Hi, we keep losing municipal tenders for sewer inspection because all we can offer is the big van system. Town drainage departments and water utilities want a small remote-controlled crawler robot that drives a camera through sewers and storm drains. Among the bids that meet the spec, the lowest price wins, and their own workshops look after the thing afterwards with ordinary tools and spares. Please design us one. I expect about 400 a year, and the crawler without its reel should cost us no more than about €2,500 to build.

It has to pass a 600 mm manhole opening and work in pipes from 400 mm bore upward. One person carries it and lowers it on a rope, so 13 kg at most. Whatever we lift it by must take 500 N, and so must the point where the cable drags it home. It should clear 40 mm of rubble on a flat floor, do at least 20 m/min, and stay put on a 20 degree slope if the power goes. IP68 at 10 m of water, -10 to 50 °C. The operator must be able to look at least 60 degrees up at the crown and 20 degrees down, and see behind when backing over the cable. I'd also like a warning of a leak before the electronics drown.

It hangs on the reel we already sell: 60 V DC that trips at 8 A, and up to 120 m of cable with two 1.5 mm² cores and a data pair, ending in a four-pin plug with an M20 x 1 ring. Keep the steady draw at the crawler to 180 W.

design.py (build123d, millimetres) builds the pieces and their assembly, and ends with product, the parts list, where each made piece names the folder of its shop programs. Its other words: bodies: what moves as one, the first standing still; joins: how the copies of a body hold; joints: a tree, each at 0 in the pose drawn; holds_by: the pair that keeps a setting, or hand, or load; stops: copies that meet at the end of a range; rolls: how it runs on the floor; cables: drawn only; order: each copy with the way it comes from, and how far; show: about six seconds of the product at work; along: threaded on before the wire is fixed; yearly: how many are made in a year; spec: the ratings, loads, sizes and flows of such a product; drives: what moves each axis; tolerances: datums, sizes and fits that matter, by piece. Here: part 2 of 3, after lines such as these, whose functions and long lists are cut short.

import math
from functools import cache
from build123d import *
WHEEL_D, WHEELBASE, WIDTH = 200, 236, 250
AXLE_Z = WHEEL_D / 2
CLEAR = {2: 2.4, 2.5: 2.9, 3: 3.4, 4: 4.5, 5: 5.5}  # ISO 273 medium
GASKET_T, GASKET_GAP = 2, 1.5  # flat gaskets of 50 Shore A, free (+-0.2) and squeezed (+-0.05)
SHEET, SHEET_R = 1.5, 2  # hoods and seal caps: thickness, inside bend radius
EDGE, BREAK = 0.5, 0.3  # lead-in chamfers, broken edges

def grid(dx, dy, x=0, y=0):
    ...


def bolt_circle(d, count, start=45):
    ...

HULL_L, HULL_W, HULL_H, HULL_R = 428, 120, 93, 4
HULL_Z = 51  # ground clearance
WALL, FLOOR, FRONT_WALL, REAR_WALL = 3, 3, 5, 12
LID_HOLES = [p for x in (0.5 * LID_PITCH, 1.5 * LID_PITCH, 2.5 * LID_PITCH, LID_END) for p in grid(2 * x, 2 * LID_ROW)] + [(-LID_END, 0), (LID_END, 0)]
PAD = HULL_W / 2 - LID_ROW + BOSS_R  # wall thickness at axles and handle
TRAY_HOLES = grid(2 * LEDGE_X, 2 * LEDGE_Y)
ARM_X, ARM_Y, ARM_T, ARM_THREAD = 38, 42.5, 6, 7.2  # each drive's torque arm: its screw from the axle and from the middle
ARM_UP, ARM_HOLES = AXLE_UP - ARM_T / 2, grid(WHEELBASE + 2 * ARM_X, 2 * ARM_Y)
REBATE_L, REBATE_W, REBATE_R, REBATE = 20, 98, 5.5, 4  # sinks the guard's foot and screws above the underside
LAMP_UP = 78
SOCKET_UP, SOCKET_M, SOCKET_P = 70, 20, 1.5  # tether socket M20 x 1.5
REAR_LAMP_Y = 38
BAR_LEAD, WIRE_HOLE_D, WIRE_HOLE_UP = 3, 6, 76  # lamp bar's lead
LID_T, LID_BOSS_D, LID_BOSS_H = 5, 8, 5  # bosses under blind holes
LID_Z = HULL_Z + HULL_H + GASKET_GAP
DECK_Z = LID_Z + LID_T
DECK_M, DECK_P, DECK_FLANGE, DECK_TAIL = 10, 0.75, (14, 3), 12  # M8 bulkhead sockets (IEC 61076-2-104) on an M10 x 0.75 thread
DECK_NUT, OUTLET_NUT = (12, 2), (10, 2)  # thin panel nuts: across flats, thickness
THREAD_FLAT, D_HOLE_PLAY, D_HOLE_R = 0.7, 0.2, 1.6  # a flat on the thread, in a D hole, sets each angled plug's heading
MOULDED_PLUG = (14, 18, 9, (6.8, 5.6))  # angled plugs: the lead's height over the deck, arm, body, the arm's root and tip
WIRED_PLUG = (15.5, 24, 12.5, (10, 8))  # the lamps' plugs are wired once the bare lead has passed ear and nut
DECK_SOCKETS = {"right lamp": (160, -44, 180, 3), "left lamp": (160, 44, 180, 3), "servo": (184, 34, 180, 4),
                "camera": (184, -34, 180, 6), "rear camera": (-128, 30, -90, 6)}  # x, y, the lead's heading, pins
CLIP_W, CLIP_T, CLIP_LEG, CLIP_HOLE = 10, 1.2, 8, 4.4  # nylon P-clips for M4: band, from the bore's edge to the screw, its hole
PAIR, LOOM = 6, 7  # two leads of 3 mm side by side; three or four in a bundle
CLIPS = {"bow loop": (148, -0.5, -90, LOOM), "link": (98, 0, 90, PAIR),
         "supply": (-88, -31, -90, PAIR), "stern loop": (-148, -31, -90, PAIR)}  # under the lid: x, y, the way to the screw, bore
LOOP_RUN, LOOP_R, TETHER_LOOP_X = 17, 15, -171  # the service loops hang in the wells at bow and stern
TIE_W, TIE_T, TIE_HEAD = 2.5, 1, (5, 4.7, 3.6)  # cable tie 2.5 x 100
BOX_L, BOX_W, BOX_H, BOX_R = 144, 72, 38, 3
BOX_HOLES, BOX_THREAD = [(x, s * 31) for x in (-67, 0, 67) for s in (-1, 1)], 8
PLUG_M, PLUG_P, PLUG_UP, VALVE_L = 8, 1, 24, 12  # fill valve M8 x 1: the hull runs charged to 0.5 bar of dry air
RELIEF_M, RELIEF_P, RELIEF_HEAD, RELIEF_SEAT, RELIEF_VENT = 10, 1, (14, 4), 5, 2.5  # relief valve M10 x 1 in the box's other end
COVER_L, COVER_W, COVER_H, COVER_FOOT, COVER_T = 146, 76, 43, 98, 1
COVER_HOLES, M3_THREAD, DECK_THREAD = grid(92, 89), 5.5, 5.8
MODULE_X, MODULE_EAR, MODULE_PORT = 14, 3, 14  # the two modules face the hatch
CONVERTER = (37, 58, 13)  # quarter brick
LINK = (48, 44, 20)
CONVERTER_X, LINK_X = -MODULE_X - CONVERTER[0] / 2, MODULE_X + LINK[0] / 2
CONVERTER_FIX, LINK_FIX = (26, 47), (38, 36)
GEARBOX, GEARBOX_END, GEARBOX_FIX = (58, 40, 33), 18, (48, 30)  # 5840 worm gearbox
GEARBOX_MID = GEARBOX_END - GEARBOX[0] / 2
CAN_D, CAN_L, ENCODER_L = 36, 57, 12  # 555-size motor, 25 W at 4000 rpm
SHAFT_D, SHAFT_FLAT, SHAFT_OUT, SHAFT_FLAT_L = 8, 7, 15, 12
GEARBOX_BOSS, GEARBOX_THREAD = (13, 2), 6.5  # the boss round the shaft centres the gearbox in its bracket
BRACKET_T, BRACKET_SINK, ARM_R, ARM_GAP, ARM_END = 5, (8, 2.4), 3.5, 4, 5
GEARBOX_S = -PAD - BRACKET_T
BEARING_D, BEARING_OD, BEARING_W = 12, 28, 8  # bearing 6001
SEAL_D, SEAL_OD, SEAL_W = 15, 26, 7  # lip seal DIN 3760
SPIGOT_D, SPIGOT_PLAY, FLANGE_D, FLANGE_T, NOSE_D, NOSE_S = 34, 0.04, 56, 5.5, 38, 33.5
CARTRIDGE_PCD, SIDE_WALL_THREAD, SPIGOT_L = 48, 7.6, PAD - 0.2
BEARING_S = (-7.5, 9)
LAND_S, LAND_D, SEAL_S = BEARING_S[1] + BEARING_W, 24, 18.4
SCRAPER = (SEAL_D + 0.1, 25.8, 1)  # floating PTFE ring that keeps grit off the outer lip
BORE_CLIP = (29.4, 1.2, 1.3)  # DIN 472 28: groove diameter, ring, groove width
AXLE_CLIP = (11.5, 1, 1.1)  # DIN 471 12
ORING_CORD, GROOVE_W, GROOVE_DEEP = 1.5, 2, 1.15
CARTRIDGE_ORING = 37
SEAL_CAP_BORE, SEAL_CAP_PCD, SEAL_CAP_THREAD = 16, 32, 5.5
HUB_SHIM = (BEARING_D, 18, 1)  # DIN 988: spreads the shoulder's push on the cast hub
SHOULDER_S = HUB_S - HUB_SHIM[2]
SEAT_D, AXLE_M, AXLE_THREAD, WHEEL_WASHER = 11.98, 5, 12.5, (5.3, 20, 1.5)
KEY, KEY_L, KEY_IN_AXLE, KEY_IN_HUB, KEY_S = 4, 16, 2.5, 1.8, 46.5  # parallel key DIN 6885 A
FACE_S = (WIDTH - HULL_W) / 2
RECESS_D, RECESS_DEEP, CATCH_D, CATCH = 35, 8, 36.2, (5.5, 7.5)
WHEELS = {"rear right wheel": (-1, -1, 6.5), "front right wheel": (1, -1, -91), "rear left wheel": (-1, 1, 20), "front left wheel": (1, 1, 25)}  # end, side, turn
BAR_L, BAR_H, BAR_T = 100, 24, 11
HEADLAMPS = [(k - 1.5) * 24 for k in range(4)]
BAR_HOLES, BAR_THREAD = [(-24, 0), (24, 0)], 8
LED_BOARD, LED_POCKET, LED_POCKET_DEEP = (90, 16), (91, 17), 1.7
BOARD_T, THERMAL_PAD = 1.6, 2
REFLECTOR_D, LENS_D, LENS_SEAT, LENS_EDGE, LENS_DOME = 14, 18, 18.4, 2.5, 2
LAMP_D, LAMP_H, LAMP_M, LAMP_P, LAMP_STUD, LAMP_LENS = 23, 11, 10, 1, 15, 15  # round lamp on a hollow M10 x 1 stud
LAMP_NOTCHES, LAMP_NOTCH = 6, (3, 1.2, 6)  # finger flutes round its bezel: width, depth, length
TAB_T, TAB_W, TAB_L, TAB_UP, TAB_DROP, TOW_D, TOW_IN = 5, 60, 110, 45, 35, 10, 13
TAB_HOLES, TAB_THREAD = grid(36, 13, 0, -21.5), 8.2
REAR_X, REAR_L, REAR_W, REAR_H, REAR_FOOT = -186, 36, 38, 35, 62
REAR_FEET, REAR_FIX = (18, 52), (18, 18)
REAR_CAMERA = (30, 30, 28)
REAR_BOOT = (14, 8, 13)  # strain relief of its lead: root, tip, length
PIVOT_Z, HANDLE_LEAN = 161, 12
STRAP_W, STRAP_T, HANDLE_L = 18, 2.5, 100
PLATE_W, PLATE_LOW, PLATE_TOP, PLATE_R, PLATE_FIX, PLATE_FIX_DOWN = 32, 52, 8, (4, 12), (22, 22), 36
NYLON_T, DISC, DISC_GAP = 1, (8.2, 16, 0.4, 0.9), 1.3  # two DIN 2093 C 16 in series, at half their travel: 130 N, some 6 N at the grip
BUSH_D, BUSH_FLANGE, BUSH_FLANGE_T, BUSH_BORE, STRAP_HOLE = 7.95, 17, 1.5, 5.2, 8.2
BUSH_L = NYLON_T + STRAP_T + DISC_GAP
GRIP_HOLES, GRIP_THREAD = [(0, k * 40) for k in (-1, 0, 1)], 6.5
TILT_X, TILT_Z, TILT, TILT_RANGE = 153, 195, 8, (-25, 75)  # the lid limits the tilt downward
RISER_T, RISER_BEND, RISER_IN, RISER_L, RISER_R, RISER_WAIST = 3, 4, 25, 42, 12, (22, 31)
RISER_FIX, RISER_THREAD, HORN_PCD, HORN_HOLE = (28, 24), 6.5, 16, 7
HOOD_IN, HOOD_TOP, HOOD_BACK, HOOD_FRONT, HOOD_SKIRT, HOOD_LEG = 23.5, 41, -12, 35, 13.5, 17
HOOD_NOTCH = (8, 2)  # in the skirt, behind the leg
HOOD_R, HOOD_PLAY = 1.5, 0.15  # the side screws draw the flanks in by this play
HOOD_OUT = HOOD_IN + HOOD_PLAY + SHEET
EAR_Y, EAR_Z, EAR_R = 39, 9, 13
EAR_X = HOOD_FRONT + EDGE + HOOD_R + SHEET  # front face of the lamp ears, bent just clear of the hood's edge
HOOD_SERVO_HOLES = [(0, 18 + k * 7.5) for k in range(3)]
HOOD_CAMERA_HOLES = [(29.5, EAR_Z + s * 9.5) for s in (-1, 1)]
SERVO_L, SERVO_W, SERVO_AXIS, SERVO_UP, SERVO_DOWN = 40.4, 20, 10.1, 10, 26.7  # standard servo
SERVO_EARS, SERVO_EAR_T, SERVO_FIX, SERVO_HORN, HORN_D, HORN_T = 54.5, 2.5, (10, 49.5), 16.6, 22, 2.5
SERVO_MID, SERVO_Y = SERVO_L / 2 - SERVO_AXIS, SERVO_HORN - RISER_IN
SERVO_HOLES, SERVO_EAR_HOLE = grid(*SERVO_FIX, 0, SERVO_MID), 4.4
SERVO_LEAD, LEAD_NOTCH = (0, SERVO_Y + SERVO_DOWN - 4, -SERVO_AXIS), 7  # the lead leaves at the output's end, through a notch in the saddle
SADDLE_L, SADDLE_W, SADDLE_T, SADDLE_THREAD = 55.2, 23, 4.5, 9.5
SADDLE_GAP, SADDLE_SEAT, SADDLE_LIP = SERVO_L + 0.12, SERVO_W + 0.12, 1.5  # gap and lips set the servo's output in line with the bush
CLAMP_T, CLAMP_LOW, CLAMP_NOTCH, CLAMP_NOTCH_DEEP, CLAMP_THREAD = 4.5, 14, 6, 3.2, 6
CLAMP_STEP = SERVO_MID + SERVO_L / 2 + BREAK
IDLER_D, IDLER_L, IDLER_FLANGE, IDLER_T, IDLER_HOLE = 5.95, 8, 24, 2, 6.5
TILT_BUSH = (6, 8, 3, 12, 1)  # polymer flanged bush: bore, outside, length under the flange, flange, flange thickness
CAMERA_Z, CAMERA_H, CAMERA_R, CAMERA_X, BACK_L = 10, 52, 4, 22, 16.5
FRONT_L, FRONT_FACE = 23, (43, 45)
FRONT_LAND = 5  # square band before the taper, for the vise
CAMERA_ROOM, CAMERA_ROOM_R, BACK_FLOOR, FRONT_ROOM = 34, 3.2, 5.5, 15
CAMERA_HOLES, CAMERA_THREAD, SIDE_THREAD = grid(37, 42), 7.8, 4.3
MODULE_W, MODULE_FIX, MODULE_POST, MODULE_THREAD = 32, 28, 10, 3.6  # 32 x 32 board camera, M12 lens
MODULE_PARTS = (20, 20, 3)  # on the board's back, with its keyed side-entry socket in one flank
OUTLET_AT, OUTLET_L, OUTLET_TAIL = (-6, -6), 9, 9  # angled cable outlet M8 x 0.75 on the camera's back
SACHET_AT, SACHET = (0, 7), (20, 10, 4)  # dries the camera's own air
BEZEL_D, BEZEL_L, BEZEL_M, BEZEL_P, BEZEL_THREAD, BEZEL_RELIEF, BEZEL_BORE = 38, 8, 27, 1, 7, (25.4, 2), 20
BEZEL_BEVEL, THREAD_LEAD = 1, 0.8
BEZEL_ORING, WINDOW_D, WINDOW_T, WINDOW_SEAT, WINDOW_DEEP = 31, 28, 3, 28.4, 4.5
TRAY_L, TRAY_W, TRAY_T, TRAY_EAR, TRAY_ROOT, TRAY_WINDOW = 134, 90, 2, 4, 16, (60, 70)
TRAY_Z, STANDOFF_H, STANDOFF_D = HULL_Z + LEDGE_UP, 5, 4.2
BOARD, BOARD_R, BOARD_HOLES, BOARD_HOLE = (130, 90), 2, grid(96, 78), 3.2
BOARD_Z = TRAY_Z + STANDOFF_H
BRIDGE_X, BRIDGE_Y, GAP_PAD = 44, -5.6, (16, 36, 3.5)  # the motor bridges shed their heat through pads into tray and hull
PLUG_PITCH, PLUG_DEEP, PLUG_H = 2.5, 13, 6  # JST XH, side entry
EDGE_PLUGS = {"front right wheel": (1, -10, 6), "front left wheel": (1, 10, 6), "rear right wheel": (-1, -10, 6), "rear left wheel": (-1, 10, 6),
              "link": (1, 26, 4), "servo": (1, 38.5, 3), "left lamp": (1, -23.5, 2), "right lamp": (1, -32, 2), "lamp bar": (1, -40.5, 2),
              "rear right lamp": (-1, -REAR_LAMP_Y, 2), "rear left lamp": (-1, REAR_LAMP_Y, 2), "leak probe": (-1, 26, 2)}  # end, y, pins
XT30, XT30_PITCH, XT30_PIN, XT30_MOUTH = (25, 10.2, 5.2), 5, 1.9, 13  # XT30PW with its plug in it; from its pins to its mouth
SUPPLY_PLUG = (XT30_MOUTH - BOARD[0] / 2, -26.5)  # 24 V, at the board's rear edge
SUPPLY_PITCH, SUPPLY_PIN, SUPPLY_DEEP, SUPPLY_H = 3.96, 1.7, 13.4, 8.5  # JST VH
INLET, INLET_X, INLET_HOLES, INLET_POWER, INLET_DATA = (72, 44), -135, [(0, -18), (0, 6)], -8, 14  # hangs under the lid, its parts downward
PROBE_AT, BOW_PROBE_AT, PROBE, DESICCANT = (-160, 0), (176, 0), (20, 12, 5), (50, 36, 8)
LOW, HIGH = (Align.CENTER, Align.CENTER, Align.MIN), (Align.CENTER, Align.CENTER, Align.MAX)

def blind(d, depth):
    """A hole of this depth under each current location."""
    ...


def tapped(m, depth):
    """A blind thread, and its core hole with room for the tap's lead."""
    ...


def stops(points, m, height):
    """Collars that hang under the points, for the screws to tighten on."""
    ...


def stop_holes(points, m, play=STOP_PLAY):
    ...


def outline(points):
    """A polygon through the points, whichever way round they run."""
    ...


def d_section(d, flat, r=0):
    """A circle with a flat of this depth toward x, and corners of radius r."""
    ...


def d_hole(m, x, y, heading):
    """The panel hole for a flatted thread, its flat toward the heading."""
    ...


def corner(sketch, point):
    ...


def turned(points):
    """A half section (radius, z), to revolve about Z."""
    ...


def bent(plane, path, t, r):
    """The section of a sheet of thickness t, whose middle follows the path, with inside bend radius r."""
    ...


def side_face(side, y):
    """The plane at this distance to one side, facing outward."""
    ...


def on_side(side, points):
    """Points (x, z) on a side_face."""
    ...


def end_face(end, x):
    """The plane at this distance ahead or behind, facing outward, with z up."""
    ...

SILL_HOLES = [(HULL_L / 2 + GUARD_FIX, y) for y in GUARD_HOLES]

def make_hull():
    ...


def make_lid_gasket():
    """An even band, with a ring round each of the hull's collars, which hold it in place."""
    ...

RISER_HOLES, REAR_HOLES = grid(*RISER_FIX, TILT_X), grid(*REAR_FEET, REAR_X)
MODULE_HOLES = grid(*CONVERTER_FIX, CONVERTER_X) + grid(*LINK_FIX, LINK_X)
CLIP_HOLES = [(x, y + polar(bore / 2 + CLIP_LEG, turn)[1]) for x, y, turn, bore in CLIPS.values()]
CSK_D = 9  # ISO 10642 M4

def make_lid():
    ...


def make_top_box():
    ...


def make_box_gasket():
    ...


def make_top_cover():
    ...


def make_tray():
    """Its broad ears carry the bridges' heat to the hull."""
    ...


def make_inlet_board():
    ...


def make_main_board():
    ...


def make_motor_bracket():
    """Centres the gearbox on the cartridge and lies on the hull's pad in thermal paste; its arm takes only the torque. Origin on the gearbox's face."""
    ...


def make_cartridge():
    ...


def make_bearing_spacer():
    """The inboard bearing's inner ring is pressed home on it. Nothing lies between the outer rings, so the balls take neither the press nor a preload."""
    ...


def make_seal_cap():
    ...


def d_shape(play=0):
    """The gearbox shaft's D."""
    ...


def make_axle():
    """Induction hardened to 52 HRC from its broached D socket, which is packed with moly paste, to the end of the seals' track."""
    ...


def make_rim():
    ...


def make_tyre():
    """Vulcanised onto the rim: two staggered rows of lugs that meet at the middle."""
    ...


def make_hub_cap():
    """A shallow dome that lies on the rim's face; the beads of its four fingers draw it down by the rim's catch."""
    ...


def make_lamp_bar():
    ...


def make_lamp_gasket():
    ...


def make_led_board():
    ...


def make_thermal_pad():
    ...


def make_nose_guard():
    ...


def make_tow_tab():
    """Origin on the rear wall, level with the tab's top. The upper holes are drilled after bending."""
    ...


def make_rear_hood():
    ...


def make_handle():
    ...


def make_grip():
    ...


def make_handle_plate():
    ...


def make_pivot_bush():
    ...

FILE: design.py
# ================================================================ camera head (origin on the tilt axis)
def make_camera_riser():
    """Origin on the lid, under the tilt axis."""
    y, high = RISER_IN + RISER_T / 2, TILT_Z - DECK_Z
    half = [(RISER_L / 2, 0), (RISER_L / 2, RISER_WAIST[0]), (RISER_R, RISER_WAIST[1]), (RISER_R, high)]
    with BuildPart() as riser:
        extrude(bent(Plane.YZ, [(-y, high + RISER_L), (-y, RISER_T / 2), (y, RISER_T / 2), (y, high + RISER_L)], RISER_T, RISER_BEND), amount=RISER_L / 2, both=True)
        with BuildSketch(Plane.XZ) as cheek:
            outline(half + [(-x, z) for x, z in half[::-1]])
            fillet([v for v in cheek.vertices() if 0 < v.Y < high - 1], 4)
            with Locations((0, high)):
                Circle(RISER_R)
        extrude(amount=HULL_W, both=True, mode=Mode.INTERSECT)
        for side, centre, hole in ((-1, HORN_HOLE, CLEAR[3]), (1, IDLER_HOLE, 3)):
            with Locations(Pos(0, 0, high) * side_face(side, RISER_IN + RISER_T).location):
                blind(centre, RISER_T)
                with Locations(bolt_circle(HORN_PCD, 4)):
                    blind(hole, RISER_T)
        with Locations([(*p, RISER_T) for p in grid(*RISER_FIX)]):
            blind(CLEAR[4], RISER_T)
    return riser.part


def make_camera_hood():
    y, z, low = HOOD_OUT - SHEET / 2, HOOD_TOP - SHEET / 2, EAR_Z - EAR_R
    with BuildPart() as ear:
        extrude(bent(Plane.XY.offset(EAR_Z), [(HOOD_FRONT - 2, y), (EAR_X - SHEET / 2, y), (EAR_X - SHEET / 2, EAR_Y + 2 * EAR_R)], SHEET, HOOD_R), amount=EAR_R, both=True)
        with BuildSketch(Plane.YZ):
            with Locations((0, EAR_Z)):
                SlotCenterToCenter(2 * EAR_Y, 2 * EAR_R)
            with Locations((EAR_Y, EAR_Z)):
                Circle(LAMP_M / 2 + 0.2, mode=Mode.SUBTRACT)
        extrude(amount=2 * EAR_X, mode=Mode.INTERSECT)
    with BuildPart() as hood:
        extrude(bent(Plane.YZ, [(-y, low), (-y, z), (y, z), (y, low)], SHEET, HOOD_R), amount=HOOD_FRONT, both=True)
        with BuildSketch(Plane.XZ) as flank:
            notch, rise = HOOD_LEG - HOOD_NOTCH[0], HOOD_NOTCH[1]
            points = [(HOOD_BACK, HOOD_SKIRT), (notch - rise, HOOD_SKIRT), (notch, HOOD_SKIRT + rise), (HOOD_LEG, HOOD_SKIRT + rise), (HOOD_LEG, low),
                      (HOOD_FRONT, low), (HOOD_FRONT, HOOD_TOP), (HOOD_BACK, HOOD_TOP)]
            outline(points)
            fillet([corner(flank, p) for p in points[:5]], 2)
            with Locations(HOOD_SERVO_HOLES + HOOD_CAMERA_HOLES):
                Circle(CLEAR[3] / 2, mode=Mode.SUBTRACT)
        extrude(amount=HULL_W, both=True, mode=Mode.INTERSECT)
        add([ear.part, ear.part.mirror(Plane.XZ)])
    return hood.part


def make_servo_saddle():
    with BuildPart() as saddle:
        with BuildSketch(Plane.XZ.offset(-HOOD_IN)):
            with Locations((0, SERVO_MID)):
                RectangleRounded(SADDLE_W, SADDLE_L, 1)
        extrude(amount=HOOD_IN - SERVO_Y + SADDLE_LIP)
        with Locations((0, SERVO_Y, SERVO_MID)):
            Box(SADDLE_SEAT, SADDLE_LIP, SADDLE_L, align=(Align.CENTER, Align.MAX, Align.CENTER), mode=Mode.SUBTRACT)
        with Locations((0, HOOD_IN - SADDLE_T, SERVO_MID)):
            Box(2 * SERVO_W, 2 * HOOD_IN, SADDLE_GAP, align=(Align.CENTER, Align.MAX, Align.CENTER), mode=Mode.SUBTRACT)
        with BuildSketch(Plane.XY.offset(SERVO_LEAD[2])):
            with Locations((SERVO_LEAD[0] - SERVO_W / 2, SERVO_LEAD[1])):
                SlotCenterToCenter(SERVO_W, LEAD_NOTCH)
        extrude(amount=-SERVO_AXIS, mode=Mode.SUBTRACT)
        with Locations([side_face(-1, -SERVO_Y) * Pos(*p) for p in SERVO_HOLES]):
            tapped(3, SADDLE_THREAD)
        with Locations(side_face(1, HOOD_IN)):
            blind(TILT_BUSH[1], SADDLE_T)
            with Locations(on_side(1, HOOD_SERVO_HOLES)):
                tapped(3, M3_THREAD)
    return saddle.part


def make_servo_clamp():
    top = SERVO_MID + SADDLE_L / 2
    upper = [p for p in SERVO_HOLES if p[1] > 0]
    with BuildPart() as clamp:
        with BuildSketch(Plane.XZ.offset(HOOD_IN)):
            with Locations((0, (top + CLAMP_LOW) / 2)):
                RectangleRounded(SERVO_W, top - CLAMP_LOW, 1)
        extrude(amount=-(HOOD_IN + SERVO_Y - SERVO_EAR_T))
        with Locations((0, CLAMP_T - HOOD_IN, CLAMP_STEP)):
            Box(2 * SERVO_W, HOOD_IN, SADDLE_L, align=(Align.CENTER, Align.MIN, Align.MAX), mode=Mode.SUBTRACT)
        with BuildSketch(Plane.XZ.offset(HOOD_IN)):
            with Locations([(x, z + CLAMP_NOTCH) for x, z in upper]):
                SlotCenterToCenter(2 * CLAMP_NOTCH, CLAMP_NOTCH, rotation=90)
        extrude(amount=-CLAMP_NOTCH_DEEP, mode=Mode.SUBTRACT)
        with Locations(side_face(-1, HOOD_IN)):
            with Locations(upper):
                blind(CLEAR[3], HOOD_IN)
            with Locations(HOOD_SERVO_HOLES):
                tapped(3, CLAMP_THREAD)
    return clamp.part


def idler_outside():
    return [(IDLER_D / 2 - EDGE, -IDLER_L), (IDLER_D / 2, EDGE - IDLER_L), (IDLER_D / 2, 0), (IDLER_FLANGE / 2, 0), (IDLER_FLANGE / 2, IDLER_T)]


def make_idler_pin():
    with BuildPart() as pin:
        revolve(turned([(0, -IDLER_L), *idler_outside(), (0, IDLER_T)]), Axis.Z)
        with Locations([(*p, IDLER_T) for p in bolt_circle(HORN_PCD, 4)]):
            blind(CLEAR[3], IDLER_T)
    return pin.part


# The camera's pieces are drawn with z along the line of sight, x across and y up.
SIDE_HOLES = [(z - CAMERA_Z, x - CAMERA_X) for x, z in HOOD_CAMERA_HOLES]


def outlet_hole():
    return d_hole(PLUG_M, *OUTLET_AT, -90)


def make_camera_back():
    with BuildPart() as back:
        with BuildSketch():
            RectangleRounded(2 * HOOD_IN, CAMERA_H, CAMERA_R)
        extrude(amount=BACK_L)
        chamfer(back.faces().sort_by(Axis.Z)[0].edges(), BREAK)
        stops([(*p, BACK_L + GASKET_GAP) for p in CAMERA_HOLES], 3, GASKET_GAP)
        with Locations(CAMERA_HOLES):
            Hole(CLEAR[3] / 2)
        with BuildSketch(Plane.XY.offset(BACK_FLOOR)):
            RectangleRounded(CAMERA_ROOM, CAMERA_ROOM, CAMERA_ROOM_R)
        extrude(amount=BACK_L, mode=Mode.SUBTRACT)
        with Locations((0, 0, BACK_FLOOR)):
            with Locations(grid(MODULE_FIX, MODULE_FIX)):
                tapped(2, MODULE_THREAD)
        extrude(outlet_hole(), amount=BACK_FLOOR, dir=(0, 0, 1), mode=Mode.SUBTRACT)
        with Locations([Location((s * HOOD_IN, y, z), (0, s * 90, 0)) for s in (-1, 1) for y, z in SIDE_HOLES]):
            tapped(3, SIDE_THREAD)
    return back.part


def make_camera_gasket():
    with BuildPart() as gasket:
        with BuildSketch():
            RectangleRounded(2 * HOOD_IN, CAMERA_H, CAMERA_R)
            RectangleRounded(CAMERA_ROOM, CAMERA_ROOM, CAMERA_ROOM_R, mode=Mode.SUBTRACT)
            stop_holes(CAMERA_HOLES, 3)
        extrude(amount=GASKET_T)
    return gasket.part


def make_camera_front():
    with BuildPart() as front:
        with BuildSketch():
            RectangleRounded(2 * HOOD_IN, CAMERA_H, CAMERA_R)
        extrude(amount=FRONT_LAND)
        with BuildSketch(Plane.XY.offset(FRONT_LAND)):
            RectangleRounded(2 * HOOD_IN, CAMERA_H, CAMERA_R)
        with BuildSketch(Plane.XY.offset(FRONT_L)):
            RectangleRounded(*FRONT_FACE, CAMERA_R)
        loft(ruled=True)
        with BuildSketch():
            RectangleRounded(CAMERA_ROOM, CAMERA_ROOM, CAMERA_ROOM_R)
        extrude(amount=FRONT_ROOM, mode=Mode.SUBTRACT)
        with Locations((0, 0, FRONT_L)):
            blind(BEZEL_M, FRONT_L - FRONT_ROOM)
        with BuildSketch(Plane.XY.offset(FRONT_L)):
            Circle(BEZEL_ORING / 2 + GROOVE_W)
            Circle(BEZEL_ORING / 2, mode=Mode.SUBTRACT)
        extrude(amount=-GROOVE_DEEP, mode=Mode.SUBTRACT)
        with Locations([Location((*p, 0), (180, 0, 0)) for p in CAMERA_HOLES]):
            tapped(3, CAMERA_THREAD)
    return front.part


def make_lens_bezel():
    m, r, (relief, wide), seat = BEZEL_M / 2, BEZEL_D / 2, BEZEL_RELIEF, WINDOW_SEAT / 2
    with BuildPart() as bezel:
        revolve(turned([(BEZEL_BORE / 2, -BEZEL_THREAD), (m - THREAD_LEAD, -BEZEL_THREAD), (m, THREAD_LEAD - BEZEL_THREAD), (m, -wide), (relief / 2, -wide), (relief / 2, 0),
                        (r, 0), (r, BEZEL_L - BEZEL_BEVEL), (r - BEZEL_BEVEL, BEZEL_L), (seat + BEZEL_BEVEL, BEZEL_L), (seat, BEZEL_L - BEZEL_BEVEL),
                        (seat, BEZEL_L - WINDOW_DEEP), (BEZEL_BORE / 2, BEZEL_L - WINDOW_DEEP)]), Axis.Z)
    return bezel.part


# ================================================================ bought parts
PAN = {2: (4, 1.6), 2.5: (5, 2.1), 3: (5.6, 2.4), 4: (8, 3.1), 5: (9.5, 3.7)}  # ISO 7045 head: diameter, height
CAP = {3: (5.5, 3, 2.5), 4: (7, 4, 3), 5: (8.5, 5, 4)}  # ISO 4762 head: diameter, height, key
PLUG_RING, M3_WASHER, M3_SEAL = (8.2, 12, 1), (3.2, 7, 0.5), (3.2, 7, 1)  # DIN 7603, ISO 7089, rubber-faced washer
BUTTON = {4: (7.6, 2.2, 2.5), 5: (9.5, 2.75, 3)}  # ISO 7380


def shank(m, length):
    return [(0, -length), (0.38 * m, -length), (m / 2, 0.12 * m - length)]


def hexagon(across, z, depth, mode=Mode.ADD):
    with BuildSketch(Plane.XY.offset(z)) as flats:
        RegularPolygon(across / 2, 6, major_radius=False)
    extrude(flats.sketch, amount=depth, mode=mode)


def make_pan_screw(m, length):
    d, k = PAN[m]
    with BuildPart() as screw:
        revolve(turned([*shank(m, length), (m / 2, 0), (d / 2, 0), (d / 2, k), (0, k)]), Axis.Z)
        fillet(screw.faces().sort_by(Axis.Z)[-1].edges(), 0.55 * k)
        with Locations((0, 0, k)):
            for turn in (0, 90):
                Box(0.55 * d, 0.12 * d, 0.55 * k, rotation=(0, 0, turn), align=HIGH, mode=Mode.SUBTRACT)
    return screw.part


def make_cap_screw(m, length):
    d, k, key = CAP[m]
    with BuildPart() as screw:
        revolve(turned([*shank(m, length), (m / 2, 0), (d / 2, 0), (d / 2, 0.9 * k), (d / 2 - 0.1 * k, k), (0, k)]), Axis.Z)
        hexagon(key, k, -0.55 * k, Mode.SUBTRACT)
    return screw.part


def make_button_screw(m, length):
    d, k, key = BUTTON[m]
    with BuildPart() as screw:
        revolve(turned([*shank(m, length), (m / 2, 0), (d / 2, 0), (d / 2, 0.15 * k), (0.43 * d, 0.5 * k), (0.25 * d, k), (0, k)]), Axis.Z)
        hexagon(key, k, -0.6 * k, Mode.SUBTRACT)
    return screw.part


def make_lid_screw():
    with BuildPart() as screw:
        revolve(turned([*shank(4, 12), (2, 2 - CSK_D / 2), (CSK_D / 2, 0), (0, 0)]), Axis.Z)
        hexagon(2.5, 0, -1.8, Mode.SUBTRACT)
    return screw.part


def make_ring(bore, outside, thick):
    with BuildPart() as ring:
        Cylinder(outside / 2, thick, align=LOW)
        Hole(bore / 2)
    return ring.part


def make_nut(m, across, thick, collar=0):
    with BuildPart() as nut:
        hexagon(across, 0, thick)
        if collar:
            Cylinder(0.47 * across, thick + collar, align=LOW)
        Hole(m / 2)
    return nut.part


def make_o_ring(bore):
    with BuildPart() as ring:
        Torus((bore + ORING_CORD) / 2, ORING_CORD / 2)
    return ring.part


def make_disc_spring():
    """Unloaded, with its inner edge on z = 0; its rim is drawn into the face that it presses."""
    bore, outside, thick, free = DISC
    with BuildPart() as disc:
        revolve(turned([(bore / 2, 0), (bore / 2, thick), (outside / 2, free), (outside / 2, free - thick)]), Axis.Z)
    return disc.part


BONDED, BONDED_T = {LAMP_M: (10.7, 12.6, 16), SOCKET_M: (20.7, 23.3, 28)}, 1.5  # bonded seals: bore of the lip, bore and outside of the steel ring


def make_bonded_lip(m):
    bore, web, stands = BONDED[m][0] / 2, BONDED[m][1] / 2, 0.22
    low = [(bore, 0.3 * BONDED_T), (bore + (web - bore) / 4, -stands), ((bore + web) / 2, -stands), (web, 0)]
    with BuildPart() as lip:
        revolve(turned(low + [(r, BONDED_T - z) for r, z in low[::-1]]), Axis.Z)
    return lip.part


def make_circlip(groove, thick, wide, lug, gap):
    """A ring on the floor of its groove; wide and lug are negative in a bore."""
    r = groove / 2
    with BuildPart() as clip:
        with BuildSketch():
            Circle(max(r, r + wide))
            Circle(min(r, r + wide), mode=Mode.SUBTRACT)
            with Locations([(s * (gap / 2 + 1.7), -math.sqrt((r + lug / 2) ** 2 - (gap / 2 + 1.7) ** 2)) for s in (-1, 1)]):
                Circle(abs(lug) / 2 - 0.1)
                Circle(0.85, mode=Mode.SUBTRACT)
            Rectangle(gap, groove, align=(Align.CENTER, Align.MAX), mode=Mode.SUBTRACT)
        extrude(amount=thick)
    return clip.part


def make_lip_seal():
    r, h, w = SEAL_D / 2, (SEAL_OD - SEAL_D) / 2, SEAL_W
    case = [(0.93, 0), (1, 0.1), (1, 0.9), (0.93, 1), (0.76, 1), (0.72, 0.95), (0.72, 0.28)]
    lip = [(0.3, 0.28), (0.25, 0.42), (0.4, 0.6), (0.4, 0.75), (0.3, 0.95), (0.23, 0.95), (0, 0.72), (0.205, 0.28), (0.22, 0)]
    with BuildPart() as seal:
        revolve(turned([(r + a * h, b * w) for a, b in case] + [(r + a * w, b * w) for a, b in lip]), Axis.Z)
    return seal.part


def make_lead_bush():
    """Squeezed in the wall and stretched round the lead; water from the lamp bar presses its flange home."""
    with BuildPart() as bush:
        Cylinder(WIRE_HOLE_D / 2 + 0.3, PAD, align=HIGH)
        Cylinder(WIRE_HOLE_D / 2 + 1.5, 1, align=LOW)
        Hole(BAR_LEAD / 2)
    return bush.part


def make_key():
    with BuildPart() as key:
        with BuildSketch():
            SlotOverall(KEY_L, KEY)
        extrude(amount=KEY)
    return key.part


MOTOR_TAIL = GEARBOX_END - GEARBOX[0] - CAN_L


def make_gearmotor():
    with BuildPart() as motor:
        with BuildSketch():
            with Locations((GEARBOX_MID, 0)):
                RectangleRounded(*GEARBOX[:2], 3)
        extrude(amount=-GEARBOX[2])
        Cylinder(GEARBOX_BOSS[0] / 2 - 0.01, GEARBOX_BOSS[1], align=LOW)
        with Locations(Location((MOTOR_TAIL, 0, -GEARBOX[2] / 2), (0, 90, 0))):
            Cylinder(CAN_D / 2, CAN_L, align=LOW)
            Cylinder(CAN_D / 2 - 1, ENCODER_L, align=HIGH)  # Hall encoder and suppression under a cap
        with Locations((0, 0, GEARBOX_BOSS[1])):
            blind(SHAFT_D + 0.1, GEARBOX[2] + GEARBOX_BOSS[1] - 2)
        with Locations(grid(*GEARBOX_FIX, GEARBOX_MID)):
            blind(4, GEARBOX_THREAD)
    return motor.part


def make_gearmotor_shaft():
    with BuildPart() as shaft:
        with Locations((0, 0, SHAFT_OUT - SHAFT_FLAT_L)):
            Cylinder(SHAFT_D / 2, SHAFT_OUT - SHAFT_FLAT_L + GEARBOX[2] - 2.5, align=HIGH)
        extrude(Pos(0, 0, SHAFT_OUT) * d_shape(), amount=SHAFT_FLAT_L, dir=(0, 0, -1))
        chamfer(shaft.faces().sort_by(Axis.Z)[-1].edges(), 0.4)
    return shaft.part


def make_servo():
    """Output along z, the long side up y, the ears' underside on z = 0."""
    with BuildPart() as servo:
        with BuildSketch(Plane.XY.offset(-SERVO_DOWN)):
            with Locations((0, SERVO_MID)):
                RectangleRounded(SERVO_W, SERVO_L, 1)
        extrude(amount=SERVO_DOWN + SERVO_UP)
        with BuildSketch():
            with Locations((0, SERVO_MID)):
                RectangleRounded(SERVO_W, SERVO_EARS, 1.6)
            with Locations(SERVO_HOLES):
                Circle(SERVO_EAR_HOLE / 2, mode=Mode.SUBTRACT)
        extrude(amount=SERVO_EAR_T)
        with Locations((0, 0, SERVO_UP)):
            Cylinder(6.5, 1.6, align=LOW)
        with Locations((0, 0, SERVO_UP + 1.6)):
            blind(6, 8)
    return servo.part


def make_servo_output():
    """The 25-tooth spline with its aluminium disc horn."""
    with BuildPart() as output:
        revolve(turned([(0, SERVO_UP - 6), (2.95, SERVO_UP - 6), (2.95, SERVO_UP + 2), (4.5, SERVO_UP + 2), (4.5, SERVO_HORN - HORN_T),
                        (HORN_D / 2, SERVO_HORN - HORN_T), (HORN_D / 2, SERVO_HORN), (0, SERVO_HORN)]), Axis.Z)
        with Locations((0, 0, SERVO_HORN)):
            blind(3, 6)
            with Locations(bolt_circle(HORN_PCD, 4)):
                blind(3, HORN_T)
    return output.part


def make_tilt_bush():
    bore, outside, length, flange, thick = TILT_BUSH
    with BuildPart() as bush:
        Cylinder(outside / 2, length, align=HIGH)
        Cylinder(flange / 2, thick, align=LOW)
        Hole(bore / 2 + 0.02)
    return bush.part


def make_deck_socket():
    across, high = DECK_FLANGE
    with BuildPart() as socket:
        extrude(d_section(DECK_M, THREAD_FLAT), amount=DECK_TAIL, dir=(0, 0, -1))
        hexagon(across, 0, high)
        with Locations((0, 0, high)):
            blind(PLUG_M, 7)
    return socket.part


def make_deck_plug(lead, arm, body, taper):
    """On its socket's origin, with the lead leaving along x; its knurled ring screws in."""
    high, r = DECK_FLANGE[1], body / 2
    with BuildPart() as plug:
        revolve(turned([(0, high - 6), (PLUG_M / 2, high - 6), (PLUG_M / 2, high), (5.5, high), (5.5, high + 5), (r, high + 5), (r, lead + r), (0, lead + r)]), Axis.Z)
        fillet(plug.faces().sort_by(Axis.Z)[-1].edges(), 1)
        with Locations(Location((0, 0, lead), (0, 90, 0))):
            Cone(taper[0] / 2, taper[1] / 2, arm, align=LOW)
    return plug.part


def make_cable_clip(bore):
    """A P-clip, screwed shut: it lies on z = 0, the leads run along y, and the screw stands toward x."""
    r, screw_x = bore / 2 + CLIP_T, bore / 2 + CLIP_LEG
    with BuildPart() as clip:
        with BuildSketch(Plane.XZ):
            Rectangle(screw_x + CLIP_W / 2, 2 * CLIP_T, align=Align.MIN)
            with Locations((0, r)):
                Circle(r)
                Circle(bore / 2, mode=Mode.SUBTRACT)
        extrude(amount=CLIP_W / 2, both=True)
        fillet(clip.edges().filter_by(Axis.Z).group_by(Axis.X)[-1], 0.4 * CLIP_W)
        with Locations((screw_x, 0)):
            Hole(CLIP_HOLE / 2)
    return clip.part


def make_cable_tie():
    """Closed round a loom that runs along y."""
    r, (long, _, high) = LOOM / 2, TIE_HEAD
    with BuildPart() as tie:
        with Locations((-r - TIE_T / 2, 0, -r - high / 2)):
            Box(*TIE_HEAD)
            fillet(tie.edges().filter_by(Axis.Z), long / 5)
            fillet(tie.faces().sort_by(Axis.Z)[0].edges(), TIE_T / 3)
            Box(TIE_T * 2, TIE_W + 0.6, high, mode=Mode.SUBTRACT)  # the slot for the tail
            Box(TIE_T, TIE_W, high)  # the tail, cut flush
        with BuildSketch(Plane.XZ):  # the strap leaves the head sideways and comes back down into it
            Circle(r + TIE_T)
            with Locations((-(r + TIE_T) / 2, -(r + TIE_T) / 2)):
                Rectangle(r + TIE_T, r + TIE_T)
            Circle(r, mode=Mode.SUBTRACT)
            with Locations((-r / 2, -r / 2)):
                Rectangle(r, r, mode=Mode.SUBTRACT)
        extrude(amount=TIE_W / 2, both=True)
    return tie.part


def make_lamp():
    r, (wide, deep, long) = LAMP_D / 2, LAMP_NOTCH
    with BuildPart() as lamp:
        revolve(turned([(0, -LAMP_STUD), (LAMP_M / 2, -LAMP_STUD), (LAMP_M / 2, 0), (r, 0), (r, LAMP_H - 3), (r - 2.5, LAMP_H), (LAMP_LENS / 2, LAMP_H),
                        (LAMP_LENS / 2, LAMP_H - 3), (0, LAMP_H - 3)]), Axis.Z)
        with Locations((0, 0, LAMP_H)), PolarLocations(r - deep + wide / 2, LAMP_NOTCHES):
            blind(wide, long)
    return lamp.part


def make_lens(d, edge, dome):
    with BuildPart() as lens:
        with BuildSketch(Plane.XZ):
            with BuildLine():
                Polyline((0, edge + dome), (0, 0), (d / 2, 0), (d / 2, edge))
                TangentArc((0, edge + dome), (d / 2, edge), tangent=(1, 0))
            make_face()
        revolve(axis=Axis.Z)
    return lens.part


def make_window():
    with BuildPart() as window:
        Cylinder(WINDOW_D / 2, WINDOW_T, align=LOW)
    return window.part


def make_camera_module():
    with BuildPart() as module:
        with BuildSketch():
            RectangleRounded(MODULE_W, MODULE_W, 2.5)
            with Locations(grid(MODULE_FIX, MODULE_FIX)):
                Circle(1.1, mode=Mode.SUBTRACT)
        extrude(amount=BOARD_T)
        Box(17, 17, 9, align=LOW)
        Cylinder(7, 28, align=LOW)
        Box(*MODULE_PARTS, align=HIGH)
    return module.part


def make_module_post():
    with BuildPart() as post:
        hexagon(3.5, 0, MODULE_POST)
        Cylinder(1, 3, align=HIGH)
        with Locations((0, 0, MODULE_POST)):
            blind(2, 5)
    return post.part


def make_cable_outlet():
    with BuildPart() as outlet:
        extrude(Rot(0, 0, -90) * d_section(PLUG_M, THREAD_FLAT), amount=OUTLET_TAIL, dir=(0, 0, -1))
        Cylinder(6, OUTLET_L, align=LOW)
        with Locations(Location((0, 0, OUTLET_L / 2), (90, 0, 0))):
            Cylinder(3.5, 9, align=LOW)
    return outlet.part


def make_rear_camera():
    """Hangs under z = 0 and looks along -x."""
    with BuildPart() as camera:
        Box(*REAR_CAMERA, align=HIGH)
        fillet(camera.edges().filter_by(Axis.X), 3)
        with Locations(end_face(-1, REAR_CAMERA[0] / 2) * Pos(0, -REAR_CAMERA[2] / 2)):
            Cylinder(10, 3, align=LOW)
            Cylinder(LAMP_LENS / 2, 3, align=LOW, mode=Mode.SUBTRACT)
        with Locations(end_face(1, REAR_CAMERA[0] / 2) * Pos(0, -REAR_CAMERA[2] / 2)):
            Cone(REAR_BOOT[0] / 2, REAR_BOOT[1] / 2, REAR_BOOT[2], align=LOW)
        with Locations(grid(*REAR_FIX)):
            blind(3, 6)
    return camera.part


SOCKET_AF, SOCKET_FLANGE, SOCKET_OUT, SOCKET_IN, SOCKET_CAP = 28, 5, 22, 16, (25, 18, 4)


def make_tether_socket():
    with BuildPart() as socket:
        Cylinder(SOCKET_M / 2, SOCKET_IN, align=HIGH)
        Cylinder(SOCKET_M / 2, SOCKET_OUT, align=LOW)
        hexagon(SOCKET_AF, 0, SOCKET_FLANGE)
        with Locations((0, 0, SOCKET_OUT)):
            blind(14, 10)
    return socket.part


def make_socket_cap():
    d, length, end = SOCKET_CAP
    with BuildPart() as cap:
        with Locations((0, 0, end)):
            Cylinder(d / 2, length, align=HIGH)
        fillet(cap.faces().sort_by(Axis.Z)[-1].edges(), 2)
        blind(SOCKET_M, length)
    return cap.part

def make_fill_valve():
    """A Schrader core, sunk behind a flush sealing cap."""
    with BuildPart() as valve:
        Cylinder(PLUG_M / 2, VALVE_L, align=HIGH)
        Cylinder(6, 3, align=LOW)
        hexagon(4, 3, -3, Mode.SUBTRACT)
        with Locations((0, 0, -VALVE_L)):
            Cylinder(1.5, 4, align=LOW, mode=Mode.SUBTRACT)
    return valve.part


def make_relief_valve():
    """Shut: its sprung poppet parts the inlet from the six vents in its head."""
    across, high = RELIEF_HEAD
    with BuildPart() as valve:
        Cylinder(RELIEF_M / 2, VALVE_L, align=HIGH)
        hexagon(across, 0, high)
        with Locations((0, 0, -VALVE_L)):
            Cylinder(RELIEF_SEAT / 2, VALVE_L / 2, align=LOW, mode=Mode.SUBTRACT)
        with Locations([(*p, high) for p in bolt_circle(RELIEF_SEAT + RELIEF_VENT, 6, 0)]):
            blind(RELIEF_VENT, high / 2)
    return valve.part


def make_module(size, fix, port):
    """A cased module with four screw lugs, and its keyed plugs on the side that faces the hatch."""
    with BuildPart() as module:
        Box(*size, align=LOW)
        with Locations((port * (size[0] / 2 - 5), 0, 0)):
            Box(10, fix[1] - 9, MODULE_PORT + 5, align=LOW)
        with Locations([(x + math.copysign(4, x), y + math.copysign(4, y), MODULE_EAR) for x, y in grid(*fix)]):
            Box(16, 16, 2 * size[2], align=LOW, mode=Mode.SUBTRACT)
        with Locations([(*p, MODULE_EAR) for p in grid(*fix)]):
            blind(CLEAR[3], MODULE_EAR)
    return module.part


def make_block(length, width, height):
    with BuildPart() as block:
        Box(length, width, height, align=LOW)
        fillet(block.edges().filter_by(Axis.Z), min(length, width) / 8)
    return block.part


def make_edge_plug(pins):
    """A keyed side-entry header with its plug in it; the lead leaves at x = 0."""
    with BuildPart() as plug:
        with Locations((-2, 0, 0)):
            Box(PLUG_DEEP - 2, (pins + 1) * PLUG_PITCH - 0.1, PLUG_H, align=(Align.MAX, Align.CENTER, Align.MIN))
        with Locations((0, 0, 1)):
            Box(2, pins * PLUG_PITCH + 0.7, PLUG_H - 2, align=(Align.MAX, Align.CENTER, Align.MIN))
    return plug.part


def make_power_plug():
    """JST VH, side entry, likewise."""
    with BuildPart() as plug:
        with Locations((-2, 0, 0)):
            Box(SUPPLY_DEEP + 2, 2 * SUPPLY_PITCH, SUPPLY_H, align=(Align.MAX, Align.CENTER, Align.MIN))
        with Locations((0, 0, 1)):
            Box(2, 2 * SUPPLY_PITCH - 1, SUPPLY_H - 2, align=(Align.MAX, Align.CENTER, Align.MIN))
    return plug.part


def make_supply_plug():
    """XT30, side entry, likewise."""
    length, width, height = XT30
    with BuildPart() as plug:
        Box(length + XT30_PIN, width, height, align=(Align.MAX, Align.CENTER, Align.MIN))
        chamfer(plug.edges().filter_by(Axis.X).group_by(Axis.Y)[0], height / 4)  # its key
    return plug.part


# ================================================================ places
HULL, DECK = Pos(0, 0, HULL_Z), Pos(0, 0, DECK_Z)
FLIP = Rot(180, 0, 0)
STATIONS = [Location((e * WHEELBASE / 2, s * HULL_W / 2, AXLE_Z), (-s * 90, 0, 0)) for e, s, _ in WHEELS.values()]
SPUN = [at * Rot(0, 0, turn) for at, (_, _, turn) in zip(STATIONS, WHEELS.values())]
MOTORS = [at * Pos(0, 0, GEARBOX_S) * Rot(0, 0, 90 - e * 90) for at, (e, _, _) in zip(STATIONS, WHEELS.values())]
NOSE = end_face(1, HULL_L / 2).location
TAIL = end_face(-1, HULL_L / 2).location
BAR = HULL * NOSE * Pos(0, LAMP_UP)
TAB = HULL * Pos(-HULL_L / 2, 0, TAB_UP)
PIVOT = Pos(0, 0, PIVOT_Z)
HANDLE = PIVOT * Rot(0, -HANDLE_LEAN, 0)
PIVOTS = [PIVOT * side_face(s, HULL_W / 2).location * Rot(0, 0, 90 + s * 90) for s in (-1, 1)]
TILT_AXIS = Pos(TILT_X, 0, TILT_Z)
HEAD = TILT_AXIS * Rot(0, -TILT, 0)
SIGHT = HEAD * end_face(1, CAMERA_X).location * Pos(0, CAMERA_Z)
FRONT = SIGHT * Pos(0, 0, BACK_L + GASKET_GAP)
SERVO = side_face(-1, -SERVO_Y).location
CHEEKS = {s: TILT_AXIS * side_face(s, RISER_IN + RISER_T).location for s in (-1, 1)}
EARS = [HEAD * end_face(1, EAR_X).location * Pos(s * EAR_Y, EAR_Z) for s in (-1, 1)]
REAR_LAMPS = [HULL * TAIL * Pos(-s * REAR_LAMP_Y, LAMP_UP) for s in (-1, 1)]
TETHER = HULL * TAIL * Pos(0, SOCKET_UP)
REAR_ROOF = DECK * Pos(REAR_X, 0, REAR_H - SHEET)
FILL_PORT = DECK * Pos(0, 0, GASKET_GAP) * end_face(1, BOX_L / 2).location * Pos(0, PLUG_UP)
RELIEF_PORT = Rot(0, 0, 180) * FILL_PORT
BOARD_TOP = BOARD_Z + BOARD_T
SUPPLY = Location((SUPPLY_PLUG[0] - XT30[0], SUPPLY_PLUG[1], BOARD_TOP), (0, 0, 180))
UNDER_LID = Pos(INLET_X, 0, LID_Z - LID_BOSS_H) * FLIP
ON_DECK = {name: DECK * Location((x, y, 0), (0, 0, heading)) for name, (x, y, heading, _) in DECK_SOCKETS.items()}
CLIP_Z = LID_Z - LID_BOSS_H
IN_CLIP = {name: (x, y, CLIP_Z - CLIP_T - bore / 2) for name, (x, y, _, bore) in CLIPS.items()}
BOW_TURN = (IN_CLIP["bow loop"][0] + LOOP_RUN + LOOP_R, IN_CLIP["bow loop"][1], IN_CLIP["bow loop"][2] - LOOP_R)
TETHER_TURN = (TETHER_LOOP_X + LOOP_R, 0, HULL_Z + SOCKET_UP - LOOP_R)
RETURN_X, RETURN_Z = WHEELBASE / 2 + GEARBOX_END - 4, AXLE_Z + GEARBOX[1] / 2 + 4  # where the loops come back over the gearboxes
TIES = [Location(turn, (90, 0, 0)) for turn in (BOW_TURN, TETHER_TURN)]


def up(z):
    return Pos(0, 0, z)


def edge_plugs(pins):
    return [Location((e * (BOARD[0] / 2 + 2), y, BOARD_TOP), (0, 0, 90 - e * 90)) for e, y, n in EDGE_PLUGS.values() if n == pins]


def inlet_plugs(y):
    """The tether's plug astern, then the top box's."""
    return [UNDER_LID * Location((e * (INLET[0] / 2 + 2), y, BOARD_T), (0, 0, 90 - e * 90)) for e in (-1, 1)]


def deck_places(pins):
    return [at for name, at in ON_DECK.items() if DECK_SOCKETS[name][3] == pins]


def clip_places(size):
    return [Location((x, y, CLIP_Z), (0, 0, turn)) * FLIP for x, y, turn, bore in CLIPS.values() if bore == size]


if __name__ == "__main__":
    rim, tyre, hub_cap, axle, cartridge = make_rim(), make_tyre(), make_hub_cap(), make_axle(), make_cartridge()
    bracket, spacer, seal_cap, plate, bush = make_motor_bracket(), make_bearing_spacer(), make_seal_cap(), make_handle_plate(), make_pivot_bush()
    gearmotor, gearmotor_shaft, lip_seal, key = make_gearmotor(), make_gearmotor_shaft(), make_lip_seal(), make_key()
    inner_ring, outer_ring = make_ring(BEARING_D, 17.1, BEARING_W), make_ring(17.2, BEARING_OD, BEARING_W)
    bore_clip, axle_clip = make_circlip(BORE_CLIP[0], BORE_CLIP[1], -2.6, -4.8, 5.4), make_circlip(AXLE_CLIP[0], AXLE_CLIP[1], 1.6, 3.3, 3.3)
    cartridge_ring, wheel_washer = make_o_ring(CARTRIDGE_ORING + 0.4), make_ring(*WHEEL_WASHER)
    deck_socket, deck_plug, wired_plug, power_plug = make_deck_socket(), make_deck_plug(*MOULDED_PLUG), make_deck_plug(*WIRED_PLUG), make_power_plug()
    deck_nut, pair_clip, loom_clip, cable_tie = make_nut(DECK_M, *DECK_NUT), make_cable_clip(PAIR), make_cable_clip(LOOM), make_cable_tie()
    scraper, gap_pad, screw_seal = make_ring(*SCRAPER), make_block(*GAP_PAD), make_ring(*M3_SEAL)
    lamp, lamp_lens, headlamp_lens = make_lamp(), make_lens(LAMP_LENS, 2, 2), make_lens(LENS_D, LENS_EDGE, LENS_DOME)
    lamp_nut, locknut, hub_shim = make_nut(LAMP_M, 14, 3), make_nut(5, 8, 4.7, 1.5), make_ring(*HUB_SHIM)
    lamp_ring, lamp_lip = make_ring(*BONDED[LAMP_M][1:], BONDED_T), make_bonded_lip(LAMP_M)
    nylon_washer, disc_spring, standoff, post = make_ring(8.4, 16, NYLON_T), make_disc_spring(), make_ring(3, STANDOFF_D, STANDOFF_H), make_module_post()
    motor_plug, lamp_plug, servo_washer = make_edge_plug(6), make_edge_plug(2), make_ring(*M3_WASHER)
    lid_screw, m2x4, m25x6 = make_lid_screw(), make_pan_screw(2, 4), make_pan_screw(2.5, 6)
    m3x5, m3x6, m3x8, m4x8, m5x16 = (make_pan_screw(*size) for size in ((3, 5), (3, 6), (3, 8), (4, 8), (5, 16)))
    cap3x8, cap3x12, cap3x20, cap3x25, cap4x12, cap5x12 = (make_cap_screw(*size) for size in ((3, 8), (3, 12), (3, 20), (3, 25), (4, 12), (5, 12)))
    button4x8, button5x12 = make_button_screw(4, 8), make_button_screw(AXLE_M, 12)

    assembly = Compound(children=[
        HULL * make_hull(),  # Hull
        up(HULL_Z + HULL_H) * make_lid_gasket(),  # Lid gasket
        up(LID_Z) * make_lid(),  # Lid
        *[DECK * Pos(*p) * lid_screw for p in LID_HOLES],  # Lid screw
        *[at * deck_socket for at in deck_places(3)],  # Three-pin deck socket
        *[at * deck_socket for at in deck_places(4)],  # Four-pin deck socket
        *[at * deck_socket for at in deck_places(6)],  # Six-pin deck socket
        *[at * up(-LID_T) * FLIP * deck_nut for at in ON_DECK.values()],  # Deck socket nut, thread lock
        *[at * wired_plug for at in deck_places(3)],  # Three-pin deck plug
        *[at * deck_plug for at in deck_places(4)],  # Four-pin deck plug
        *[at * deck_plug for at in deck_places(6)],  # Six-pin deck plug
        DECK * make_box_gasket(),  # Box gasket
        DECK * up(GASKET_GAP) * make_top_box(),  # Top box
        *[Pos(*p, LID_Z) * FLIP * cap3x12 for p in BOX_HOLES],  # Box screw
        FILL_PORT * make_ring(*PLUG_RING),  # Plug seal
        FILL_PORT * up(PLUG_RING[2]) * make_fill_valve(),  # Fill valve
        RELIEF_PORT * make_relief_valve(),  # Relief valve
        DECK * Pos(CONVERTER_X, 0) * make_module(CONVERTER, CONVERTER_FIX, 1),  # Supply converter
        DECK * Pos(LINK_X, 0) * make_module(LINK, LINK_FIX, -1),  # Link module
        *[DECK * Pos(*p, MODULE_EAR) * cap3x8 for p in MODULE_HOLES],  # Module screw
        DECK * make_top_cover(),  # Top cover
        *[DECK * Pos(*p, t) * m3x6 for holes, t in ((COVER_HOLES, COVER_T), (REAR_HOLES, SHEET)) for p in holes],  # Cover screw
        # electronics
        up(TRAY_Z) * make_tray(),  # Tray
        *[Pos(*p, TRAY_Z + TRAY_T) * m3x6 for p in TRAY_HOLES],  # Tray screw
        *[Pos(e * BRIDGE_X, e * BRIDGE_Y, TRAY_Z + TRAY_T) * gap_pad for e in (-1, 1)],  # Thermal gap pad
        *[Pos(*p, TRAY_Z) * standoff for p in BOARD_HOLES],  # Standoff
        up(BOARD_Z) * make_main_board(),  # Main board
        UNDER_LID * make_inlet_board(),  # Inlet board
        *[at * m3x6 for at in [Pos(*p, BOARD_TOP) for p in BOARD_HOLES] + [UNDER_LID * Pos(*p, BOARD_T) for p in INLET_HOLES]],  # Board screw
        *[at * power_plug for at in inlet_plugs(INLET_POWER)],  # Tether connector
        *[at * motor_plug for at in edge_plugs(6)],  # Motor connector
        *[at * make_edge_plug(3) for at in edge_plugs(3)],  # Servo connector
        *[at * lamp_plug for at in edge_plugs(2) + inlet_plugs(INLET_DATA)],  # Two-pin connector
        *[at * make_edge_plug(4) for at in edge_plugs(4)],  # Link connector
        SUPPLY * make_supply_plug(),  # Supply connector
        *[at * pair_clip for at in clip_places(PAIR)],  # Cable clip
        *[at * loom_clip for at in clip_places(LOOM)],  # Loom clip
        *[Pos(*p, CLIP_Z - 2 * CLIP_T) * FLIP * m4x8 for p in CLIP_HOLES],  # Clip screw, thread lock
        *[at * cable_tie for at in TIES],  # Cable tie
        *[HULL * Pos(*p, FLOOR) * make_block(*PROBE) for p in (PROBE_AT, BOW_PROBE_AT)],  # Leak probe
        HULL * up(FLOOR) * make_block(*DESICCANT),  # Desiccant pack
        # wheel drives
        *[at * bracket for at in MOTORS],  # Motor bracket
        *[HULL * Pos(e * (WHEELBASE / 2 + ARM_X), s * ARM_Y, ARM_UP + ARM_T) * button5x12 for e, s, _ in WHEELS.values()],  # Bracket screw, thread lock
        *[at * gearmotor for at in MOTORS],  # Gearmotor
        *[at * up(GEARBOX_S) * gearmotor_shaft for at in SPUN],  # Gearmotor shaft
        *[at * Pos(*p, BRACKET_T - BRACKET_SINK[1]) * button4x8 for at in MOTORS for p in grid(*GEARBOX_FIX, GEARBOX_MID)],  # Motor screw, thread lock
        *[at * cartridge for at in STATIONS],  # Cartridge
        *[at * up(GROOVE_DEEP / 2) * cartridge_ring for at in STATIONS],  # Cartridge O-ring
        *[at * Pos(*p, FLANGE_T) * cap4x12 for at in STATIONS for p in bolt_circle(CARTRIDGE_PCD, 4)],  # Cartridge screw, thread lock
        *[at * up(s) * outer_ring for at in STATIONS for s in BEARING_S],  # Bearing outer ring
        *[at * up(s) * inner_ring for at in STATIONS for s in BEARING_S],  # Bearing inner ring
        *[at * up(BEARING_S[0] + BEARING_W) * spacer for at in STATIONS],  # Bearing spacer
        *[at * up(BEARING_S[0] - BORE_CLIP[1]) * bore_clip for at in STATIONS],  # Bore circlip
        *[at * up(SEAL_S + SEAL_W) * turn * lip_seal for at in STATIONS for turn in (FLIP, Rot())],  # Lip seal
        *[at * up(SEAL_S + 2 * SEAL_W) * scraper for at in STATIONS],  # Scraper ring
        *[at * up(NOSE_S) * seal_cap for at in STATIONS],  # Seal cap
        *[at * Pos(*p, NOSE_S + SHEET) * m25x6 for at in STATIONS for p in bolt_circle(SEAL_CAP_PCD, 3, 90)],  # Seal cap screw
        *[at * axle for at in SPUN],  # Axle
        *[at * up(BEARING_S[0] - AXLE_CLIP[1]) * axle_clip for at in SPUN],  # Axle circlip
        *[at * Location((BEARING_D / 2 - KEY_IN_AXLE, 0, KEY_S), (0, 90, 0)) * key for at in SPUN],  # Key
        *[at * up(SHOULDER_S) * hub_shim for at in SPUN],  # Hub shim
        *[at * up(FACE_S) * rim for at in SPUN],  # Rim
        *[at * up(FACE_S) * tyre for at in SPUN],  # Tyre
        *[at * up(FACE_S - RECESS_DEEP) * wheel_washer for at in SPUN],  # Wheel washer
        *[at * up(FACE_S - RECESS_DEEP + WHEEL_WASHER[2]) * button5x12 for at in SPUN],  # Wheel screw, thread lock
        *[at * up(FACE_S) * hub_cap for at in SPUN],  # Hub cap
        # nose
        HULL * NOSE * Pos(0, WIRE_HOLE_UP) * make_lead_bush(),  # Lead bush
        BAR * make_lamp_gasket(),  # Lamp gasket
        BAR * make_thermal_pad(),  # Thermal pad
        BAR * up(GASKET_GAP + LED_POCKET_DEEP - BOARD_T) * make_led_board(),  # LED board
        BAR * up(GASKET_GAP) * make_lamp_bar(),  # Lamp bar
        *[BAR * Pos(x, 0, GASKET_GAP + BAR_T - LENS_EDGE) * headlamp_lens for x in HEADLAMPS],  # Headlamp lens
        *[BAR * Pos(*p, -FRONT_WALL) * FLIP * screw_seal for p in BAR_HOLES],  # Sealing washer
        *[BAR * Pos(*p, -FRONT_WALL - M3_SEAL[2]) * FLIP * cap3x12 for p in BAR_HOLES],  # Lamp bar screw
        HULL * Pos(HULL_L / 2, 0) * make_nose_guard(),  # Nose guard
        *[HULL * Pos(*p, REBATE - SHEET) * FLIP * button4x8 for p in SILL_HOLES],  # Guard screw, thread lock
        # tail
        TAB * make_tow_tab(),  # Tow tab
        *[TAB * end_face(-1, TAB_T).location * Pos(*p) * cap5x12 for p in TAB_HOLES],  # Tab screw, thread lock
        TETHER * make_ring(*BONDED[SOCKET_M][1:], BONDED_T),  # Socket seal ring
        TETHER * make_bonded_lip(SOCKET_M),  # Socket seal lip
        TETHER * up(BONDED_T) * make_tether_socket(),  # Tether socket
        TETHER * up(BONDED_T + SOCKET_OUT) * make_socket_cap(),  # Socket cap
        *[at * lamp_ring for at in REAR_LAMPS],  # Lamp seal ring
        *[at * lamp_lip for at in REAR_LAMPS],  # Lamp seal lip
        *[at * lamp for at in EARS + [at * up(BONDED_T) for at in REAR_LAMPS]],  # Lamp
        *[at * up(LAMP_H - 3) * lamp_lens for at in EARS + [at * up(BONDED_T) for at in REAR_LAMPS]],  # Lamp lens
        DECK * Pos(REAR_X, 0) * make_rear_hood(),  # Rear hood
        REAR_ROOF * make_rear_camera(),  # Rear camera
        REAR_ROOF * end_face(-1, REAR_CAMERA[0] / 2).location * Pos(0, -REAR_CAMERA[2] / 2) * make_lens(LAMP_LENS, 2, 1),  # Rear camera window
        *[REAR_ROOF * Pos(*p, SHEET) * m3x6 for p in grid(*REAR_FIX)],  # Rear camera screw
        # handle
        *[at * plate for at in PIVOTS],  # Handle plate
        *[at * Pos(*p, STRAP_T) * m4x8 for at in PIVOTS for p in grid(*PLATE_FIX, 0, -PLATE_FIX_DOWN)],  # Plate screw, thread lock
        *[at * up(STRAP_T) * m5x16 for at in PIVOTS],  # Pivot screw
        *[at * bush for at in PIVOTS],  # Pivot bush
        *[at * up(-NYLON_T) * nylon_washer for at in PIVOTS],  # Nylon washer
        *[at * up(DISC_GAP / 2 - BUSH_L) * turn * disc_spring for at in PIVOTS for turn in (Rot(), FLIP)],  # Disc spring
        *[at * up(-BUSH_L - BUSH_FLANGE_T) * FLIP * locknut for at in PIVOTS],  # Pivot nut
        HANDLE * make_handle(),  # Handle
        HANDLE * up(HANDLE_L - STRAP_T) * make_grip(),  # Grip
        *[HANDLE * Pos(*p, HANDLE_L) * m3x8 for p in GRIP_HOLES],  # Grip screw
        # camera head
        DECK * Pos(TILT_X, 0) * make_camera_riser(),  # Camera riser
        *[DECK * Pos(*p, RISER_T) * m4x8 for p in RISER_HOLES],  # Riser screw, thread lock
        TILT_AXIS * SERVO * make_servo_output(),  # Servo output
        *[CHEEKS[-1] * Pos(*p) * m3x6 for p in bolt_circle(HORN_PCD, 4)],  # Horn screw, thread lock
        CHEEKS[-1] * up(-RISER_T) * m3x5,  # Spline screw, thread lock
        CHEEKS[1] * make_idler_pin(),  # Idler pin
        *[CHEEKS[1] * Pos(*p, IDLER_T) * m3x5 for p in bolt_circle(HORN_PCD, 4)],  # Idler screw, thread lock
        HEAD * SERVO * make_servo(),  # Tilt servo
        HEAD * make_servo_saddle(),  # Servo saddle
        HEAD * side_face(1, HOOD_IN).location * make_tilt_bush(),  # Tilt bush
        HEAD * make_servo_clamp(),  # Servo clamp
        *[HEAD * SERVO * Pos(*p, SERVO_EAR_T) * servo_washer for p in SERVO_HOLES if p[1] < 0],  # Servo washer
        *[HEAD * SERVO * Pos(*p, SERVO_EAR_T + M3_WASHER[2]) * cap3x8 for p in SERVO_HOLES if p[1] < 0],  # Servo screw, thread lock
        *[HEAD * side_face(-1, HOOD_IN - CLAMP_NOTCH_DEEP).location * Pos(*p) * cap3x20 for p in SERVO_HOLES if p[1] > 0],  # Clamp screw, thread lock
        HEAD * make_camera_hood(),  # Camera hood
        *[HEAD * side_face(s, HOOD_OUT).location * Pos(*p) * m3x5 for s in (-1, 1) for p in on_side(s, HOOD_SERVO_HOLES + HOOD_CAMERA_HOLES)],  # Hood screw, thread lock
        *[at * up(-SHEET) * FLIP * lamp_nut for at in EARS],  # Lamp nut
        SIGHT * make_camera_back(),  # Camera back
        SIGHT * Pos(*OUTLET_AT) * Rot(0, 180, 0) * make_cable_outlet(),  # Cable outlet
        SIGHT * Pos(*OUTLET_AT, BACK_FLOOR) * make_nut(PLUG_M, *OUTLET_NUT),  # Outlet nut, thread lock
        SIGHT * Pos(*SACHET_AT, BACK_FLOOR) * make_block(*SACHET),  # Desiccant sachet
        *[SIGHT * Pos(*p, BACK_FLOOR) * post for p in grid(MODULE_FIX, MODULE_FIX)],  # Camera post
        SIGHT * up(BACK_FLOOR + MODULE_POST) * make_camera_module(),  # Camera module
